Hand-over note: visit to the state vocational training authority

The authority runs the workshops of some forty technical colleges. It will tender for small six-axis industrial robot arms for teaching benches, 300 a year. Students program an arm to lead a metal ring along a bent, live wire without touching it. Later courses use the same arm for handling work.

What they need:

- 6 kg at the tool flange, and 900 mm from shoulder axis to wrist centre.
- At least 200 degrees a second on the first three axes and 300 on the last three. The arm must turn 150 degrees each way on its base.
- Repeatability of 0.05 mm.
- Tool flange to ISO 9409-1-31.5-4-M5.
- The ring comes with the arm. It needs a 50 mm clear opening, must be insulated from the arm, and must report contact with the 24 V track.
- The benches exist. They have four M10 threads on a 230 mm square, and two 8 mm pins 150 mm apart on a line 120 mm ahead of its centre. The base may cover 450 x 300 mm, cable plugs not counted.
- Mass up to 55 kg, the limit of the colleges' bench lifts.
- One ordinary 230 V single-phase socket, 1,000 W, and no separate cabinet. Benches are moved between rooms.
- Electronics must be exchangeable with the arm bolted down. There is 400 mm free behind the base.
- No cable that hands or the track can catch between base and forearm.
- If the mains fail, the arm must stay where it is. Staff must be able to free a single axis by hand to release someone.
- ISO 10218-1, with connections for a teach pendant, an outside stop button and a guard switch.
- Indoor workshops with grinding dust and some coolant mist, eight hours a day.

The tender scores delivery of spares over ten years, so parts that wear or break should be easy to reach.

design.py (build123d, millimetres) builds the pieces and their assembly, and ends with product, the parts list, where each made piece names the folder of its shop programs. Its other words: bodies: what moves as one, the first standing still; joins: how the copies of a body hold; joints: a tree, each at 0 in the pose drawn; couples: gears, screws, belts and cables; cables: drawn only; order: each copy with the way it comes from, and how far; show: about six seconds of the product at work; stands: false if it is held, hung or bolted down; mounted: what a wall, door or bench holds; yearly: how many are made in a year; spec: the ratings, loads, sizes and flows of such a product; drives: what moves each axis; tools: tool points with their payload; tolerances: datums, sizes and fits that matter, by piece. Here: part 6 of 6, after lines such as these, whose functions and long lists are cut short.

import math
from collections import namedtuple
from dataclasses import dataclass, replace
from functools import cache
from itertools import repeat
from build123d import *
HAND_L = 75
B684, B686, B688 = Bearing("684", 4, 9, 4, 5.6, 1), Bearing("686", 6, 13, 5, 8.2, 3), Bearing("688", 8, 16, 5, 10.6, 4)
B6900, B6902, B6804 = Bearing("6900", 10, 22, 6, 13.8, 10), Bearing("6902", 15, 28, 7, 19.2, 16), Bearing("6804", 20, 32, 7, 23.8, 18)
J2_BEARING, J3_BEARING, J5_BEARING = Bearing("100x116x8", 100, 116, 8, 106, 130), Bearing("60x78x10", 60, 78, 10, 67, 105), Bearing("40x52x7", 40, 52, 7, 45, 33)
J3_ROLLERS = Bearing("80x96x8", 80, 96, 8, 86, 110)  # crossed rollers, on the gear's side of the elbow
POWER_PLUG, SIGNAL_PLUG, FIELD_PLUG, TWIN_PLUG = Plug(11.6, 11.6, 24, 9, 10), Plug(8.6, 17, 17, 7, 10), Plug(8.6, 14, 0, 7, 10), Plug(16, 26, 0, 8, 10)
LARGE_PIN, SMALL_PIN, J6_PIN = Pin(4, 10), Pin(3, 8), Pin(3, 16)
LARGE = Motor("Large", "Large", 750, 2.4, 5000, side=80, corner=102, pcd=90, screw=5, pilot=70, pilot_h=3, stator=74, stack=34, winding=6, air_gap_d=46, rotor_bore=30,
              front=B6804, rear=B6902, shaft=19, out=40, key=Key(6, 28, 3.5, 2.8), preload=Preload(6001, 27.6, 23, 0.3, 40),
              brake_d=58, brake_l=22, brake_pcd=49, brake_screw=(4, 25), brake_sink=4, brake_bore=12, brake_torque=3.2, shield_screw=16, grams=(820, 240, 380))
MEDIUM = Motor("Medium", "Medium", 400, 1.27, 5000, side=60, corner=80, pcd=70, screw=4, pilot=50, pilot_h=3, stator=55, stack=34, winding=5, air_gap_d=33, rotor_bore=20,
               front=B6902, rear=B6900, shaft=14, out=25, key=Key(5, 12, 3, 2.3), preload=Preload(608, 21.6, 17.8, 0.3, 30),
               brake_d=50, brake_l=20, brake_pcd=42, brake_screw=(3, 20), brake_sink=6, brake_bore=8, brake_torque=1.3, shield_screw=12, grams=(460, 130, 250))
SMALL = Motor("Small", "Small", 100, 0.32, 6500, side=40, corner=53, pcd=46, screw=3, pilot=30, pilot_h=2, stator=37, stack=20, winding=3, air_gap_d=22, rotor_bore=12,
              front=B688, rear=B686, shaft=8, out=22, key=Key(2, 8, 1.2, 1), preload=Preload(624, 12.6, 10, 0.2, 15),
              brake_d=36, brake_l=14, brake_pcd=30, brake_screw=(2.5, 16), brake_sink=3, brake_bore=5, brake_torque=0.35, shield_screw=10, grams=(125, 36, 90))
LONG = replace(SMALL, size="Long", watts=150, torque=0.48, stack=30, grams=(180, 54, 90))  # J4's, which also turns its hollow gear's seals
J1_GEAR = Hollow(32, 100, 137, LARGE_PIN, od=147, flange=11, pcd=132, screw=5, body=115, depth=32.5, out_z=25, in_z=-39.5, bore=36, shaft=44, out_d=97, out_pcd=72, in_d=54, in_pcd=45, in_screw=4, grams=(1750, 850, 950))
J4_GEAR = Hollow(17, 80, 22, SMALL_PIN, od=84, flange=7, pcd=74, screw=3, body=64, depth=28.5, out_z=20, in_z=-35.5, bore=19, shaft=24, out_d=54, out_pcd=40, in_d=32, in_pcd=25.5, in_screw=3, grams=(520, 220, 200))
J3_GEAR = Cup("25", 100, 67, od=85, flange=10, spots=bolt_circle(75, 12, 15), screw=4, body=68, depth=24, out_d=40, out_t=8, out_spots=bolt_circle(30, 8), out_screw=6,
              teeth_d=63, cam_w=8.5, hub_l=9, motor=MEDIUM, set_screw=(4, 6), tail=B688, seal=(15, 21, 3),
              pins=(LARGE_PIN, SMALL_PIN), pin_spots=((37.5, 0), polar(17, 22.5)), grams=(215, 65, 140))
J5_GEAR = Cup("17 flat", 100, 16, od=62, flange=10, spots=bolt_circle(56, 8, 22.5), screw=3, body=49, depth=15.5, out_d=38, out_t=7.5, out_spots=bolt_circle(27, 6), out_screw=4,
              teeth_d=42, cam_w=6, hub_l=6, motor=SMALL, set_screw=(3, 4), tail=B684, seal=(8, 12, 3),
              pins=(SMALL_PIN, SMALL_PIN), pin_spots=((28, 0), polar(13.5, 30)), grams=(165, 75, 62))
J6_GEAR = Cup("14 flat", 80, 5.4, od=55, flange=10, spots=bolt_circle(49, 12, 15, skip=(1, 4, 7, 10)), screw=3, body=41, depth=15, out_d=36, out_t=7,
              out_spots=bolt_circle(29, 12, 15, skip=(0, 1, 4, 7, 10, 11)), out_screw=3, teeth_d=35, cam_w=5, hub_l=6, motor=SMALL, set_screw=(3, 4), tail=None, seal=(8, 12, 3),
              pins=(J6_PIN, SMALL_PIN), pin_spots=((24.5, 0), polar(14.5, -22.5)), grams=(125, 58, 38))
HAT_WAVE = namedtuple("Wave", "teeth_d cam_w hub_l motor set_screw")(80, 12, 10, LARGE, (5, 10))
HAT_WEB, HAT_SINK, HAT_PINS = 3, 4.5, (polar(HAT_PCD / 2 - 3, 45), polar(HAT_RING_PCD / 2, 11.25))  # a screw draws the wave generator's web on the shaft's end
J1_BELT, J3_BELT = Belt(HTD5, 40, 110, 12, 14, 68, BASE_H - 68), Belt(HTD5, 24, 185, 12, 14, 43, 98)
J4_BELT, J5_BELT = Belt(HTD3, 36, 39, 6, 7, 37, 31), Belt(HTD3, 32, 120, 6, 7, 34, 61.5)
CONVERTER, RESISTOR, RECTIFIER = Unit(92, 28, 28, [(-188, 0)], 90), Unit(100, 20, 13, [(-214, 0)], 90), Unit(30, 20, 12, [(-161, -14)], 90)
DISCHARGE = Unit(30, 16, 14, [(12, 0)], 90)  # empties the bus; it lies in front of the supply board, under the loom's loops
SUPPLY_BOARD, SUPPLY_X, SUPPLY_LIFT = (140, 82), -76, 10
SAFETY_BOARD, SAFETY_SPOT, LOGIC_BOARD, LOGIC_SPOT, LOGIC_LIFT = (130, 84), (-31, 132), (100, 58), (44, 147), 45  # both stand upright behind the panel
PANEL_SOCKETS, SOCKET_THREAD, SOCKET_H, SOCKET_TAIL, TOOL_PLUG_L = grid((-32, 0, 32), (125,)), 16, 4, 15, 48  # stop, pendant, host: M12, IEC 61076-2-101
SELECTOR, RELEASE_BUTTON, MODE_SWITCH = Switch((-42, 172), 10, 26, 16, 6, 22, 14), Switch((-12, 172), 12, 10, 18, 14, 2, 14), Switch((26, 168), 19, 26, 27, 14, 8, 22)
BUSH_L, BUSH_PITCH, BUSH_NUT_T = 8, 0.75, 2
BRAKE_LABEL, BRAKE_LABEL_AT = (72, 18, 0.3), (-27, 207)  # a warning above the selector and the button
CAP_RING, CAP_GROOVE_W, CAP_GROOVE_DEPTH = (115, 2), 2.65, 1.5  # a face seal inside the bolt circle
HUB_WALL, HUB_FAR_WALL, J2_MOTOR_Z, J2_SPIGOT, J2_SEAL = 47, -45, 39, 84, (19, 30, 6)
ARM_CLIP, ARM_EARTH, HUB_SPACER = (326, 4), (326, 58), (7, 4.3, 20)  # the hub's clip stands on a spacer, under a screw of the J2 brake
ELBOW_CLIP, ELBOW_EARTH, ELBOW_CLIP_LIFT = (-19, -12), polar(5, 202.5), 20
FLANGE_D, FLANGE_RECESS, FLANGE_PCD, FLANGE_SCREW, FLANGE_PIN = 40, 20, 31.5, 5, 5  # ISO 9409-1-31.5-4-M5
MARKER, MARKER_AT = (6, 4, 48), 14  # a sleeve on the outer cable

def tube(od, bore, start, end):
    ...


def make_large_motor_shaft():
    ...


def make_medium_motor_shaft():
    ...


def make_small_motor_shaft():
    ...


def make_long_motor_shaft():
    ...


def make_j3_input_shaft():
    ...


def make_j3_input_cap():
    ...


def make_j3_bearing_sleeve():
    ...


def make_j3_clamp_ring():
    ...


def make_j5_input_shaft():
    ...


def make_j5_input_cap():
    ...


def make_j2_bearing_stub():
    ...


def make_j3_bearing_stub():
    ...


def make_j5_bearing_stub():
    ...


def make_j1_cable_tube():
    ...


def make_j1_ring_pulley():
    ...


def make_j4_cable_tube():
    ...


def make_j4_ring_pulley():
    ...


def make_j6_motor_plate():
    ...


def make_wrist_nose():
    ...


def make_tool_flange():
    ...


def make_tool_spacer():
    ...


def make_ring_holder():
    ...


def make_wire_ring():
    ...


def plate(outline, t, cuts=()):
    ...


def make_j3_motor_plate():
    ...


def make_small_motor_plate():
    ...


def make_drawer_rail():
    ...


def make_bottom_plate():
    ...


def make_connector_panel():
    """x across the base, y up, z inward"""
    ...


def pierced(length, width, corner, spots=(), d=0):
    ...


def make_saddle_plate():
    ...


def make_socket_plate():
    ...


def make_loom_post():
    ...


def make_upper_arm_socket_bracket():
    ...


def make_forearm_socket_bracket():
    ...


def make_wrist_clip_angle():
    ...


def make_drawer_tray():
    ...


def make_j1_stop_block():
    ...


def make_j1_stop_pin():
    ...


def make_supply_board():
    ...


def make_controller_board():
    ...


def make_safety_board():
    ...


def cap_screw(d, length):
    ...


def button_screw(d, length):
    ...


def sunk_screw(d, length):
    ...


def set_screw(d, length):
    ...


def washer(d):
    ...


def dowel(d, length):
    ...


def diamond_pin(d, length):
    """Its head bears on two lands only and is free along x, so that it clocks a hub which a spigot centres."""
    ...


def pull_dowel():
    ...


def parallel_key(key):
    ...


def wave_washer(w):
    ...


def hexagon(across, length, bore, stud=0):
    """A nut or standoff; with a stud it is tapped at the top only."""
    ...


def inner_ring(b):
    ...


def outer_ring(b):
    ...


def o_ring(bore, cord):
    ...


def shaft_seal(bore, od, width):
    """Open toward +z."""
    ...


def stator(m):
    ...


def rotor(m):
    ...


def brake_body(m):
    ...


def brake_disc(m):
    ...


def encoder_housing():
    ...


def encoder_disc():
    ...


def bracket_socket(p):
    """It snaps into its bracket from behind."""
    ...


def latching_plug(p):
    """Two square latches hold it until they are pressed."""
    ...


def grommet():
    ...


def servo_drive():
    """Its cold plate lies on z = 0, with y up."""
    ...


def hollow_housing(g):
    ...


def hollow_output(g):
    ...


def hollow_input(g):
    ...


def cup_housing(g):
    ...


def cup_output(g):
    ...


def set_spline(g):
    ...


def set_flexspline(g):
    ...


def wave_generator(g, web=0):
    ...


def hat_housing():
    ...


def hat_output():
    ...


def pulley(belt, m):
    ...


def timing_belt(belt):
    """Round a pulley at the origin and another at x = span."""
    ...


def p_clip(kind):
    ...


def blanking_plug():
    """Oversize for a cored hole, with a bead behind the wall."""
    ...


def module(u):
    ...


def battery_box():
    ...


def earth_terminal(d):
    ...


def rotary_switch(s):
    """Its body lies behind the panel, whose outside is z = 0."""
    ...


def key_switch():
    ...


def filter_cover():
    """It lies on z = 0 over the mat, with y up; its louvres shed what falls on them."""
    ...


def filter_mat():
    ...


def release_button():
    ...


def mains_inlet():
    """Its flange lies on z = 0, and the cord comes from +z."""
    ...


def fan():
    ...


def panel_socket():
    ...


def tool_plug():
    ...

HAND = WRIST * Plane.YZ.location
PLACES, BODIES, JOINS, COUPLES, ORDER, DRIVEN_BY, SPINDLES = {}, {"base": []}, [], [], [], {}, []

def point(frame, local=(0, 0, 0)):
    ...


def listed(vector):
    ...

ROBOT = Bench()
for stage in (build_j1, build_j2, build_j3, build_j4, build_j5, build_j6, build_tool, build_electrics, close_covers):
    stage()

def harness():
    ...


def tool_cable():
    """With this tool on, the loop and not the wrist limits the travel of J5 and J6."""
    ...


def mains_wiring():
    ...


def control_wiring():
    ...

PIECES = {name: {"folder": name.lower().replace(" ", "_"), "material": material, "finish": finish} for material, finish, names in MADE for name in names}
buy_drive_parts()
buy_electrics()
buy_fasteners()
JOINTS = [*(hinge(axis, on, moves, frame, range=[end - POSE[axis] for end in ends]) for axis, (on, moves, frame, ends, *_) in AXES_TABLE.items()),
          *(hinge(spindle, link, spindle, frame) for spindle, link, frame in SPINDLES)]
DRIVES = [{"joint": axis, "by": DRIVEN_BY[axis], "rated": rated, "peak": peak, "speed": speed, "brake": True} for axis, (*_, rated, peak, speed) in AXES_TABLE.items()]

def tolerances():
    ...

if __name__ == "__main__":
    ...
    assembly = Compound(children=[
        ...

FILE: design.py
        *[at * piece for piece in [make_j3_motor_plate()] for at in PLACES["J3 motor plate"]],  # J3 motor plate
        *[at * piece for piece in [make_small_motor_plate()] for at in PLACES["Small motor plate"]],  # Small motor plate
        *[at * piece for piece in [make_j6_motor_plate()] for at in PLACES["J6 motor plate"]],  # J6 motor plate
        *[at * piece for piece in [make_j3_input_cap()] for at in PLACES["J3 input cap"]],  # J3 input cap
        *[at * piece for piece in [make_j5_input_cap()] for at in PLACES["J5 input cap"]],  # J5 input cap
        *[at * piece for piece in [make_j2_bearing_stub()] for at in PLACES["J2 bearing stub"]],  # J2 bearing stub
        *[at * piece for piece in [make_j3_bearing_stub()] for at in PLACES["J3 bearing stub"]],  # J3 bearing stub
        *[at * piece for piece in [make_j5_bearing_stub()] for at in PLACES["J5 bearing stub"]],  # J5 bearing stub
        *[at * piece for piece in [make_j1_cable_tube()] for at in PLACES["J1 cable tube"]],  # J1 cable tube
        *[at * piece for piece in [make_j4_cable_tube()] for at in PLACES["J4 cable tube"]],  # J4 cable tube
        *[at * piece for piece in [make_j1_ring_pulley()] for at in PLACES["J1 ring pulley"]],  # J1 ring pulley
        *[at * piece for piece in [make_j4_ring_pulley()] for at in PLACES["J4 ring pulley"]],  # J4 ring pulley
        *[at * piece for piece in [make_wrist_nose()] for at in PLACES["Wrist nose"]],  # Wrist nose
        *[at * piece for piece in [make_bottom_plate()] for at in PLACES["Bottom plate"]],  # Bottom plate
        *[at * piece for piece in [make_saddle_plate()] for at in PLACES["Saddle plate"]],  # Saddle plate
        *[at * piece for piece in [make_connector_panel()] for at in PLACES["Connector panel"]],  # Connector panel
        *[at * piece for piece in [make_socket_plate()] for at in PLACES["Socket plate"]],  # Socket plate
        *[at * piece for piece in [make_loom_post()] for at in PLACES["Loom post"]],  # Loom post
        *[at * piece for piece in [make_drawer_tray()] for at in PLACES["Drawer tray"]],  # Drawer tray
        *[at * piece for piece in [make_drawer_rail()] for at in PLACES["Drawer rail"]],  # Drawer rail
        *[at * piece for piece in [make_upper_arm_socket_bracket()] for at in PLACES["Upper arm socket bracket"]],  # Upper arm socket bracket
        *[at * piece for piece in [make_forearm_socket_bracket()] for at in PLACES["Forearm socket bracket"]],  # Forearm socket bracket
        *[at * piece for piece in [make_wrist_clip_angle()] for at in PLACES["Wrist clip angle"]],  # Wrist clip angle
        *[at * piece for piece in [make_j1_stop_block()] for at in PLACES["J1 stop block"]],  # J1 stop block
        *[at * piece for piece in [make_j1_stop_pin()] for at in PLACES["J1 stop pin"]],  # J1 stop pin
        *[at * piece for piece in [make_large_motor_shaft()] for at in PLACES["Large motor shaft"]],  # Large motor shaft
        *[at * piece for piece in [make_medium_motor_shaft()] for at in PLACES["Medium motor shaft"]],  # Medium motor shaft
        *[at * piece for piece in [make_small_motor_shaft()] for at in PLACES["Small motor shaft"]],  # Small motor shaft
        *[at * piece for piece in [make_long_motor_shaft()] for at in PLACES["Long motor shaft"]],  # Long motor shaft
        *[at * piece for piece in [make_j3_input_shaft()] for at in PLACES["J3 input shaft"]],  # J3 input shaft
        *[at * piece for piece in [make_j5_input_shaft()] for at in PLACES["J5 input shaft"]],  # J5 input shaft
        *[at * piece for piece in [make_j3_bearing_sleeve()] for at in PLACES["J3 bearing sleeve"]],  # J3 bearing sleeve
        *[at * piece for piece in [make_j3_clamp_ring()] for at in PLACES["J3 clamp ring"]],  # J3 clamp ring
        *[at * piece for piece in [make_tool_flange()] for at in PLACES["Tool flange"]],  # Tool flange
        *[at * piece for piece in [make_ring_holder()] for at in PLACES["Ring holder"]],  # Ring holder
        *[at * piece for piece in [make_wire_ring()] for at in PLACES["Wire ring"]],  # Wire ring
        *[at * piece for piece in [make_tool_spacer()] for at in PLACES["Tool spacer"]],  # Tool spacer
        *[at * piece for piece in [make_supply_board()] for at in PLACES["Supply board"]],  # Supply board
        *[at * piece for piece in [make_controller_board()] for at in PLACES["Controller board"]],  # Controller board
        *[at * piece for piece in [make_safety_board()] for at in PLACES["Safety board"]],  # Safety board
        *[at * piece for piece in [stator(LARGE)] for at in PLACES["Large motor stator"]],  # Large motor stator
        *[at * piece for piece in [rotor(LARGE)] for at in PLACES["Large motor rotor"]],  # Large motor rotor
        *[at * piece for piece in [stator(MEDIUM)] for at in PLACES["Medium motor stator"]],  # Medium motor stator
        *[at * piece for piece in [rotor(MEDIUM)] for at in PLACES["Medium motor rotor"]],  # Medium motor rotor
        *[at * piece for piece in [stator(SMALL)] for at in PLACES["Small motor stator"]],  # Small motor stator
        *[at * piece for piece in [rotor(SMALL)] for at in PLACES["Small motor rotor"]],  # Small motor rotor
        *[at * piece for piece in [stator(LONG)] for at in PLACES["Long motor stator"]],  # Long motor stator
        *[at * piece for piece in [rotor(LONG)] for at in PLACES["Long motor rotor"]],  # Long motor rotor
        *[at * piece for piece in [brake_body(LARGE)] for at in PLACES["Large brake body"]],  # Large brake body
        *[at * piece for piece in [brake_disc(LARGE)] for at in PLACES["Large brake disc"]],  # Large brake disc
        *[at * piece for piece in [parallel_key(LARGE.key)] for at in PLACES["Large key"]],  # Large key
        *[at * piece for piece in [wave_washer(LARGE.preload)] for at in PLACES["Large wave washer"]],  # Large wave washer
        *[at * piece for piece in [brake_body(MEDIUM)] for at in PLACES["Medium brake body"]],  # Medium brake body
        *[at * piece for piece in [brake_disc(MEDIUM)] for at in PLACES["Medium brake disc"]],  # Medium brake disc
        *[at * piece for piece in [parallel_key(MEDIUM.key)] for at in PLACES["Medium key"]],  # Medium key
        *[at * piece for piece in [wave_washer(MEDIUM.preload)] for at in PLACES["Medium wave washer"]],  # Medium wave washer
        *[at * piece for piece in [brake_body(SMALL)] for at in PLACES["Small brake body"]],  # Small brake body
        *[at * piece for piece in [brake_disc(SMALL)] for at in PLACES["Small brake disc"]],  # Small brake disc
        *[at * piece for piece in [parallel_key(SMALL.key)] for at in PLACES["Small key"]],  # Small key
        *[at * piece for piece in [wave_washer(SMALL.preload)] for at in PLACES["Small wave washer"]],  # Small wave washer
        *[at * piece for piece in [bracket_socket(POWER_PLUG)] for at in PLACES["Power socket"]],  # Power socket
        *[at * piece for piece in [bracket_socket(SIGNAL_PLUG)] for at in PLACES["Signal socket"]],  # Signal socket
        *[at * piece for piece in [latching_plug(POWER_PLUG)] for at in PLACES["Power plug"]],  # Power plug
        *[at * piece for piece in [latching_plug(SIGNAL_PLUG)] for at in PLACES["Signal plug"]],  # Signal plug
        *[at * piece for piece in [grommet()] for at in PLACES["Grommet"]],  # Grommet
        *[at * piece for piece in [earth_terminal(3)] for at in PLACES["Motor earth terminal"]],  # Motor earth terminal
        *[at * piece for piece in [encoder_housing()] for at in PLACES["Encoder housing"]],  # Encoder housing
        *[at * piece for piece in [encoder_disc()] for at in PLACES["Encoder disc"]],  # Encoder disc
        *[at * piece for piece in [hollow_housing(J1_GEAR)] for at in PLACES["J1 reducer housing"]],  # J1 reducer housing
        *[at * piece for piece in [hollow_output(J1_GEAR)] for at in PLACES["J1 flexspline"]],  # J1 flexspline
        *[at * piece for piece in [hollow_input(J1_GEAR)] for at in PLACES["J1 wave generator"]],  # J1 wave generator
        *[at * piece for piece in [hollow_housing(J4_GEAR)] for at in PLACES["J4 reducer housing"]],  # J4 reducer housing
        *[at * piece for piece in [hollow_output(J4_GEAR)] for at in PLACES["J4 flexspline"]],  # J4 flexspline
        *[at * piece for piece in [hollow_input(J4_GEAR)] for at in PLACES["J4 wave generator"]],  # J4 wave generator
        *[at * piece for piece in [set_spline(J3_GEAR)] for at in PLACES["J3 circular spline"]],  # J3 circular spline
        *[at * piece for piece in [set_flexspline(J3_GEAR)] for at in PLACES["J3 flexspline"]],  # J3 flexspline
        *[at * piece for piece in [wave_generator(J3_GEAR)] for at in PLACES["J3 wave generator"]],  # J3 wave generator
        *[at * piece for piece in [cup_housing(J5_GEAR)] for at in PLACES["J5 reducer housing"]],  # J5 reducer housing
        *[at * piece for piece in [cup_output(J5_GEAR)] for at in PLACES["J5 flexspline"]],  # J5 flexspline
        *[at * piece for piece in [wave_generator(J5_GEAR)] for at in PLACES["J5 wave generator"]],  # J5 wave generator
        *[at * piece for piece in [cup_housing(J6_GEAR)] for at in PLACES["J6 reducer housing"]],  # J6 reducer housing
        *[at * piece for piece in [cup_output(J6_GEAR)] for at in PLACES["J6 flexspline"]],  # J6 flexspline
        *[at * piece for piece in [wave_generator(J6_GEAR)] for at in PLACES["J6 wave generator"]],  # J6 wave generator
        *[at * piece for piece in [hat_housing()] for at in PLACES["J2 flexspline"]],  # J2 flexspline
        *[at * piece for piece in [hat_output()] for at in PLACES["J2 circular spline"]],  # J2 circular spline
        *[at * piece for piece in [wave_generator(HAT_WAVE, HAT_WEB)] for at in PLACES["J2 wave generator"]],  # J2 wave generator
        *[at * piece for piece in [pulley(J1_BELT, LARGE)] for at in PLACES["J1 pulley"]],  # J1 pulley
        *[at * piece for piece in [timing_belt(J1_BELT)] for at in PLACES["J1 belt"]],  # J1 belt
        *[at * piece for piece in [pulley(J3_BELT, MEDIUM)] for at in PLACES["J3 pulley"]],  # J3 pulley
        *[at * piece for piece in [timing_belt(J3_BELT)] for at in PLACES["J3 belt"]],  # J3 belt
        *[at * piece for piece in [pulley(J4_BELT, SMALL)] for at in PLACES["J4 pulley"]],  # J4 pulley
        *[at * piece for piece in [timing_belt(J4_BELT)] for at in PLACES["J4 belt"]],  # J4 belt
        *[at * piece for piece in [pulley(J5_BELT, SMALL)] for at in PLACES["J5 pulley"]],  # J5 pulley
        *[at * piece for piece in [timing_belt(J5_BELT)] for at in PLACES["J5 belt"]],  # J5 belt
        *[at * piece for piece in [inner_ring(B684)] for at in PLACES["Bearing 684 inner ring"]],  # Bearing 684 inner ring
        *[at * piece for piece in [outer_ring(B684)] for at in PLACES["Bearing 684 outer ring"]],  # Bearing 684 outer ring
        *[at * piece for piece in [inner_ring(B686)] for at in PLACES["Bearing 686 inner ring"]],  # Bearing 686 inner ring
        *[at * piece for piece in [outer_ring(B686)] for at in PLACES["Bearing 686 outer ring"]],  # Bearing 686 outer ring
        *[at * piece for piece in [inner_ring(B688)] for at in PLACES["Bearing 688 inner ring"]],  # Bearing 688 inner ring
        *[at * piece for piece in [outer_ring(B688)] for at in PLACES["Bearing 688 outer ring"]],  # Bearing 688 outer ring
        *[at * piece for piece in [inner_ring(B6900)] for at in PLACES["Bearing 6900 inner ring"]],  # Bearing 6900 inner ring
        *[at * piece for piece in [outer_ring(B6900)] for at in PLACES["Bearing 6900 outer ring"]],  # Bearing 6900 outer ring
        *[at * piece for piece in [inner_ring(B6902)] for at in PLACES["Bearing 6902 inner ring"]],  # Bearing 6902 inner ring
        *[at * piece for piece in [outer_ring(B6902)] for at in PLACES["Bearing 6902 outer ring"]],  # Bearing 6902 outer ring
        *[at * piece for piece in [inner_ring(B6804)] for at in PLACES["Bearing 6804 inner ring"]],  # Bearing 6804 inner ring
        *[at * piece for piece in [outer_ring(B6804)] for at in PLACES["Bearing 6804 outer ring"]],  # Bearing 6804 outer ring
        *[at * piece for piece in [inner_ring(J2_BEARING)] for at in PLACES["Bearing 100x116x8 inner ring"]],  # Bearing 100x116x8 inner ring
        *[at * piece for piece in [outer_ring(J2_BEARING)] for at in PLACES["Bearing 100x116x8 outer ring"]],  # Bearing 100x116x8 outer ring
        *[at * piece for piece in [inner_ring(J3_BEARING)] for at in PLACES["Bearing 60x78x10 inner ring"]],  # Bearing 60x78x10 inner ring
        *[at * piece for piece in [outer_ring(J3_BEARING)] for at in PLACES["Bearing 60x78x10 outer ring"]],  # Bearing 60x78x10 outer ring
        *[at * piece for piece in [inner_ring(J3_ROLLERS)] for at in PLACES["Bearing 80x96x8 inner ring"]],  # Bearing 80x96x8 inner ring
        *[at * piece for piece in [outer_ring(J3_ROLLERS)] for at in PLACES["Bearing 80x96x8 outer ring"]],  # Bearing 80x96x8 outer ring
        *[at * piece for piece in [inner_ring(J5_BEARING)] for at in PLACES["Bearing 40x52x7 inner ring"]],  # Bearing 40x52x7 inner ring
        *[at * piece for piece in [outer_ring(J5_BEARING)] for at in PLACES["Bearing 40x52x7 outer ring"]],  # Bearing 40x52x7 outer ring
        *[at * piece for piece in [shaft_seal(*J2_SEAL)] for at in PLACES["J2 shaft seal"]],  # J2 shaft seal
        *[at * piece for piece in [shaft_seal(*J3_GEAR.seal)] for at in PLACES["Medium shaft seal"]],  # Medium shaft seal
        *[at * piece for piece in [shaft_seal(*J5_GEAR.seal)] for at in PLACES["Small shaft seal"]],  # Small shaft seal
        *[at * piece for piece in [o_ring(*CAP_RING)] for at in PLACES["Gear cap O-ring"]],  # Gear cap O-ring
        *[at * piece for piece in [blanking_plug()] for at in PLACES["Blanking plug"]],  # Blanking plug
        *[at * piece for piece in [servo_drive()] for at in PLACES["Servo drive"]],  # Servo drive
        *[at * piece for piece in [latching_plug(TWIN_PLUG)] for at in PLACES["Bus plug"]],  # Bus plug
        *[at * piece for piece in [latching_plug(TWIN_PLUG)] for at in PLACES["Stop plug"]],  # Stop plug
        *[at * piece for piece in [latching_plug(FIELD_PLUG)] for at in PLACES["Field bus plug"]],  # Field bus plug
        *[at * piece for piece in [module(CONVERTER)] for at in PLACES["24 V converter"]],  # 24 V converter
        *[at * piece for piece in [module(RECTIFIER)] for at in PLACES["Bridge rectifier"]],  # Bridge rectifier
        *[at * piece for piece in [module(RESISTOR)] for at in PLACES["Braking resistor"]],  # Braking resistor
        *[at * piece for piece in [module(DISCHARGE)] for at in PLACES["Discharge resistor"]],  # Discharge resistor
        *[at * piece for piece in [battery_box()] for at in PLACES["Encoder battery"]],  # Encoder battery
        *[at * piece for piece in [earth_terminal(4)] for at in PLACES["Earth terminal"]],  # Earth terminal
        *[at * piece for piece in [mains_inlet()] for at in PLACES["Mains inlet"]],  # Mains inlet
        *[at * piece for piece in [fan()] for at in PLACES["Fan"]],  # Fan
        *[at * piece for piece in [filter_mat()] for at in PLACES["Filter mat"]],  # Filter mat
        *[at * piece for piece in [filter_cover()] for at in PLACES["Air filter cover"]],  # Air filter cover
        *[at * piece for piece in [panel_socket()] for at in PLACES["M12 socket"]],  # M12 socket
        *[at * piece for piece in [hexagon(19, 3, SOCKET_THREAD)] for at in PLACES["Socket nut"]],  # Socket nut
        *[at * piece for piece in [tool_plug()] for at in PLACES["Tool plug"]],  # Tool plug
        *[at * piece for piece in [tube(*MARKER[:2], 0, MARKER[2])] for at in PLACES["Cable marker"]],  # Cable marker
        *[at * piece for piece in [plate(pierced(*BRAKE_LABEL[:2], 2), BRAKE_LABEL[2])] for at in PLACES["Brake label"]],  # Brake label
        *[at * piece for piece in [rotary_switch(SELECTOR)] for at in PLACES["Brake selector"]],  # Brake selector
        *[at * piece for piece in [hexagon(SELECTOR.nut, BUSH_NUT_T, SELECTOR.bush)] for at in PLACES["Bush nut M10"]],  # Bush nut M10
        *[at * piece for piece in [release_button()] for at in PLACES["Brake release button"]],  # Brake release button
        *[at * piece for piece in [hexagon(RELEASE_BUTTON.nut, BUSH_NUT_T, RELEASE_BUTTON.bush)] for at in PLACES["Bush nut M12"]],  # Bush nut M12
        *[at * piece for piece in [key_switch()] for at in PLACES["Mode switch"]],  # Mode switch
        *[at * piece for piece in [hexagon(MODE_SWITCH.nut, BUSH_NUT_T, MODE_SWITCH.bush)] for at in PLACES["Bush nut M19"]],  # Bush nut M19
        *[at * piece for piece in [p_clip("J1")] for at in PLACES["J1 cable clip"]],  # J1 cable clip
        *[at * piece for piece in [p_clip("J2")] for at in PLACES["J2 cable clip"]],  # J2 cable clip
        *[at * piece for piece in [p_clip("J3")] for at in PLACES["J3 cable clip"]],  # J3 cable clip
        *[at * piece for piece in [p_clip("J4")] for at in PLACES["J4 cable clip"]],  # J4 cable clip
        *[at * piece for piece in [p_clip("J5")] for at in PLACES["J5 cable clip"]],  # J5 cable clip
        *[at * piece for piece in [p_clip("J6")] for at in PLACES["J6 cable clip"]],  # J6 cable clip
        *[at * piece for piece in [p_clip("Hub")] for at in PLACES["Hub cable clip"]],  # Hub cable clip
        *[at * piece for piece in [p_clip("Drawer")] for at in PLACES["Drawer cable clip"]],  # Drawer cable clip
        *[at * piece for piece in [p_clip("Motor")] for at in PLACES["Motor cable clip"]],  # Motor cable clip
        *[at * piece for piece in [tube(*HUB_SPACER[:2], 0, HUB_SPACER[2])] for at in PLACES["Clip spacer"]],  # Clip spacer
        *[at * piece for piece in [hexagon(5.5, SUPPLY_LIFT, 3)] for at in PLACES["Standoff M3x10"]],  # Standoff M3x10
        *[at * piece for piece in [hexagon(5.5, LOGIC_LIFT, 3)] for at in PLACES["Standoff M3x45"]],  # Standoff M3x45
        *[at * piece for piece in [hexagon(7, ELBOW_CLIP_LIFT, 4, 6)] for at in PLACES["Standoff M4x20"]],  # Standoff M4x20
        *[at * piece for piece in [cap_screw(4, 20)] for at in PLACES["Cap screw M4x20"]],  # Cap screw M4x20
        *[at * piece for piece in [cap_screw(5, 20)] for at in PLACES["Cap screw M5x20"]],  # Cap screw M5x20
        *[at * piece for piece in [cap_screw(5, 16)] for at in PLACES["Cap screw M5x16"]],  # Cap screw M5x16
        *[at * piece for piece in [cap_screw(4, 25)] for at in PLACES["Cap screw M4x25"]],  # Cap screw M4x25
        *[at * piece for piece in [cap_screw(2.5, 10)] for at in PLACES["Cap screw M2.5x10"]],  # Cap screw M2.5x10
        *[at * piece for piece in [cap_screw(3, 6)] for at in PLACES["Cap screw M3x6"]],  # Cap screw M3x6
        *[at * piece for piece in [cap_screw(3, 5)] for at in PLACES["Cap screw M3x5"]],  # Cap screw M3x5
        *[at * piece for piece in [sunk_screw(5, 16)] for at in PLACES["Countersunk screw M5x16"]],  # Countersunk screw M5x16
        *[at * piece for piece in [set_screw(5, 10)] for at in PLACES["Set screw M5x10"]],  # Set screw M5x10
        *[at * piece for piece in [button_screw(4, 20)] for at in PLACES["Button screw M4x20"]],  # Button screw M4x20
        *[at * piece for piece in [button_screw(4, 10)] for at in PLACES["Button screw M4x10"]],  # Button screw M4x10
        *[at * piece for piece in [button_screw(3, 8)] for at in PLACES["Button screw M3x8"]],  # Button screw M3x8
        *[at * piece for piece in [cap_screw(4, 45)] for at in PLACES["Cap screw M4x45"]],  # Cap screw M4x45
        *[at * piece for piece in [button_screw(5, 30)] for at in PLACES["Button screw M5x30"]],  # Button screw M5x30
        *[at * piece for piece in [cap_screw(6, 20)] for at in PLACES["Cap screw M6x20"]],  # Cap screw M6x20
        *[at * piece for piece in [cap_screw(4, 5)] for at in PLACES["Cap screw M4x5"]],  # Cap screw M4x5
        *[at * piece for piece in [button_screw(4, 8)] for at in PLACES["Button screw M4x8"]],  # Button screw M4x8
        *[at * piece for piece in [cap_screw(4, 30)] for at in PLACES["Cap screw M4x30"]],  # Cap screw M4x30
        *[at * piece for piece in [cap_screw(5, 25)] for at in PLACES["Cap screw M5x25"]],  # Cap screw M5x25
        *[at * piece for piece in [cap_screw(5, 45)] for at in PLACES["Cap screw M5x45"]],  # Cap screw M5x45
        *[at * piece for piece in [cap_screw(4, 16)] for at in PLACES["Cap screw M4x16"]],  # Cap screw M4x16
        *[at * piece for piece in [set_screw(4, 6)] for at in PLACES["Set screw M4x6"]],  # Set screw M4x6
        *[at * piece for piece in [cap_screw(4, 12)] for at in PLACES["Cap screw M4x12"]],  # Cap screw M4x12
        *[at * piece for piece in [cap_screw(3, 20)] for at in PLACES["Cap screw M3x20"]],  # Cap screw M3x20
        *[at * piece for piece in [sunk_screw(4, 12)] for at in PLACES["Countersunk screw M4x12"]],  # Countersunk screw M4x12
        *[at * piece for piece in [cap_screw(4, 8)] for at in PLACES["Cap screw M4x8"]],  # Cap screw M4x8
        *[at * piece for piece in [cap_screw(3, 12)] for at in PLACES["Cap screw M3x12"]],  # Cap screw M3x12
        *[at * piece for piece in [cap_screw(3, 10)] for at in PLACES["Cap screw M3x10"]],  # Cap screw M3x10
        *[at * piece for piece in [cap_screw(2.5, 16)] for at in PLACES["Cap screw M2.5x16"]],  # Cap screw M2.5x16
        *[at * piece for piece in [sunk_screw(3, 10)] for at in PLACES["Countersunk screw M3x10"]],  # Countersunk screw M3x10
        *[at * piece for piece in [set_screw(3, 6)] for at in PLACES["Set screw M3x6"]],  # Set screw M3x6
        *[at * piece for piece in [set_screw(3, 4)] for at in PLACES["Set screw M3x4"]],  # Set screw M3x4
        *[at * piece for piece in [button_screw(3, 20)] for at in PLACES["Button screw M3x20"]],  # Button screw M3x20
        *[at * piece for piece in [sunk_screw(4, 10)] for at in PLACES["Countersunk screw M4x10"]],  # Countersunk screw M4x10
        *[at * piece for piece in [cap_screw(3, 25)] for at in PLACES["Cap screw M3x25"]],  # Cap screw M3x25

        *[at * piece for piece in [button_screw(3, 6)] for at in PLACES["Button screw M3x6"]],  # Button screw M3x6
        *[at * piece for piece in [button_screw(4, 35)] for at in PLACES["Button screw M4x35"]],  # Button screw M4x35
        *[at * piece for piece in [cap_screw(3, 10)] for at in PLACES["Cover screw M3x10"]],  # Cover screw M3x10
        *[at * piece for piece in [cap_screw(2.5, 10)] for at in PLACES["Cover screw M2.5x10"]],  # Cover screw M2.5x10
        *[at * piece for piece in [hexagon(5.5, 2.4, 3)] for at in PLACES["Nut M3"]],  # Nut M3
        *[at * piece for piece in [hexagon(7, 3.2, 4)] for at in PLACES["Nut M4"]],  # Nut M4
        *[at * piece for piece in [dowel(FLANGE_PIN, 12)] for at in PLACES["Tool pin"]],  # Tool pin
        *[at * piece for piece in [washer(3)] for at in PLACES["Washer M3"]],  # Washer M3
        *[at * piece for piece in [washer(4)] for at in PLACES["Washer M4"]],  # Washer M4
        *[at * piece for piece in [washer(5)] for at in PLACES["Washer M5"]],  # Washer M5
        *[at * piece for piece in [washer(6)] for at in PLACES["Washer M6"]],  # Washer M6
        *[at * piece for piece in [pull_dowel()] for at in PLACES["J3 stop pin"]],  # J3 stop pin
        *[at * piece for piece in [dowel(*LARGE_PIN)] for at in PLACES["Dowel pin 4x10"]],  # Dowel pin 4x10
        *[at * piece for piece in [dowel(*SMALL_PIN)] for at in PLACES["Dowel pin 3x8"]],  # Dowel pin 3x8
        *[at * piece for piece in [dowel(*J6_PIN)] for at in PLACES["Dowel pin 3x16"]],  # Dowel pin 3x16
        *[at * piece for piece in [diamond_pin(*LARGE_PIN)] for at in PLACES["Diamond pin 4x10"]],  # Diamond pin 4x10
        *[at * piece for piece in [diamond_pin(*SMALL_PIN)] for at in PLACES["Diamond pin 3x8"]],  # Diamond pin 3x8
    ])

product = {
    "name": "Six-axis industrial robot arm, 6 kg, 900 mm",
    "yearly": 300,
    "pieces": PIECES,
    "bodies": BODIES,
    "joins": JOINS,
    "joints": JOINTS,
    "couples": COUPLES,
    "drives": DRIVES,
    "tools": [{"on": "Tool flange-1", "at": listed(point(HAND, (0, 0, HAND_L))), "payload_kg": 6}],
    # Mains, 230 V 10 A: inlet with switch, fuse and filter, to the rectifier, which the drawer's tray cools. A sense pair tells the supply board that it is there.
    # Earth: from the inlet to its own screws on the tray and on the panel; from the tray by the bonding wire to base, turret, upper arm, elbow and forearm;
    # and from each drive by a core of the power cable to a tag on its motor. J6's motor earths the wrist, on whose bare seat it is bolted.
    # Bus, 320 V, 3 A and 10 A peak: rectifier to the supply board (2040 uF), and on to the six drives and the converter. J3's drive switches the braking resistor.
    # When the mains goes off the controller calls a stop; 1 s later a relay on the supply board drops and empties the bus into the discharge resistor.
    # 24 V 4 A, with its minus earthed on the tray: converter to the safety board, which feeds the pendant and the controller;
    # that feeds the fan, the tool and the drives' logic, and makes its own 5 V and 3.3 V.
    # Stop: two channels, each through both stop buttons and, as the key switch chooses, the guard or the enabling switch, hold two force-guided relays.
    # When they drop the drives halt the arm; delayed relays cut the brakes' 24 V after 0.4 s, and the two torque enables of every drive after 0.85 s.
    # In automatic only the reset button starts it again, and only if all relays had dropped.
    # Release: the button on the panel feeds the one brake that the selector names, from the converter or from 24 V brought to the stop socket.
    # 3.6 V: the battery keeps the encoders' turn counts, by way of the controller and the field bus cable.
    # Each motor (4.5 A, 2.6 A, 1.5 A or 1 A, and three times that at peak) hangs on its own drive by a power cable, and its encoder and brake by a second cable.
    # The tool has 24 V, two inputs and two switched outputs of the controller at the forearm's socket.
    # The ring is an input of the controller, through the harness, the forearm's socket and the outer cable; the stand's wire track closes it to 24 V.
    "cables": [*harness(), tool_cable(), *mains_wiring(), *control_wiring()],
    "order": ORDER,
    "tolerances": tolerances(),
    "show": [
        {"move": {"J1": -28, "J2": 6, "J3": -10, "J4": 0, "J5": 4, "J6": -28}, "seconds": 1},
        {"move": {"J1": -42, "J2": 14, "J3": -8, "J4": 55, "J5": -15, "J6": -90}, "seconds": 1},
        {"move": {"J1": 20, "J2": 30, "J3": 10, "J4": 0, "J5": 45, "J6": 90}, "seconds": 1.3},
        {"move": {"J1": 82, "J2": -4, "J3": 32, "J4": -60, "J5": -20, "J6": 275}, "seconds": 1.3},
        {"move": {"J1": 45, "J2": -10, "J3": 18, "J4": 0, "J5": -8, "J6": 45}, "seconds": 1},
        {"move": {"J1": 0, "J2": 0, "J3": 0, "J4": 0, "J5": 0, "J6": 0}, "seconds": 1},
    ],
    "stands": False,
    "mounted": ["Base-1"],
    "spec": {"grams": 45000, "volts": 230, "watts": 1000},
}
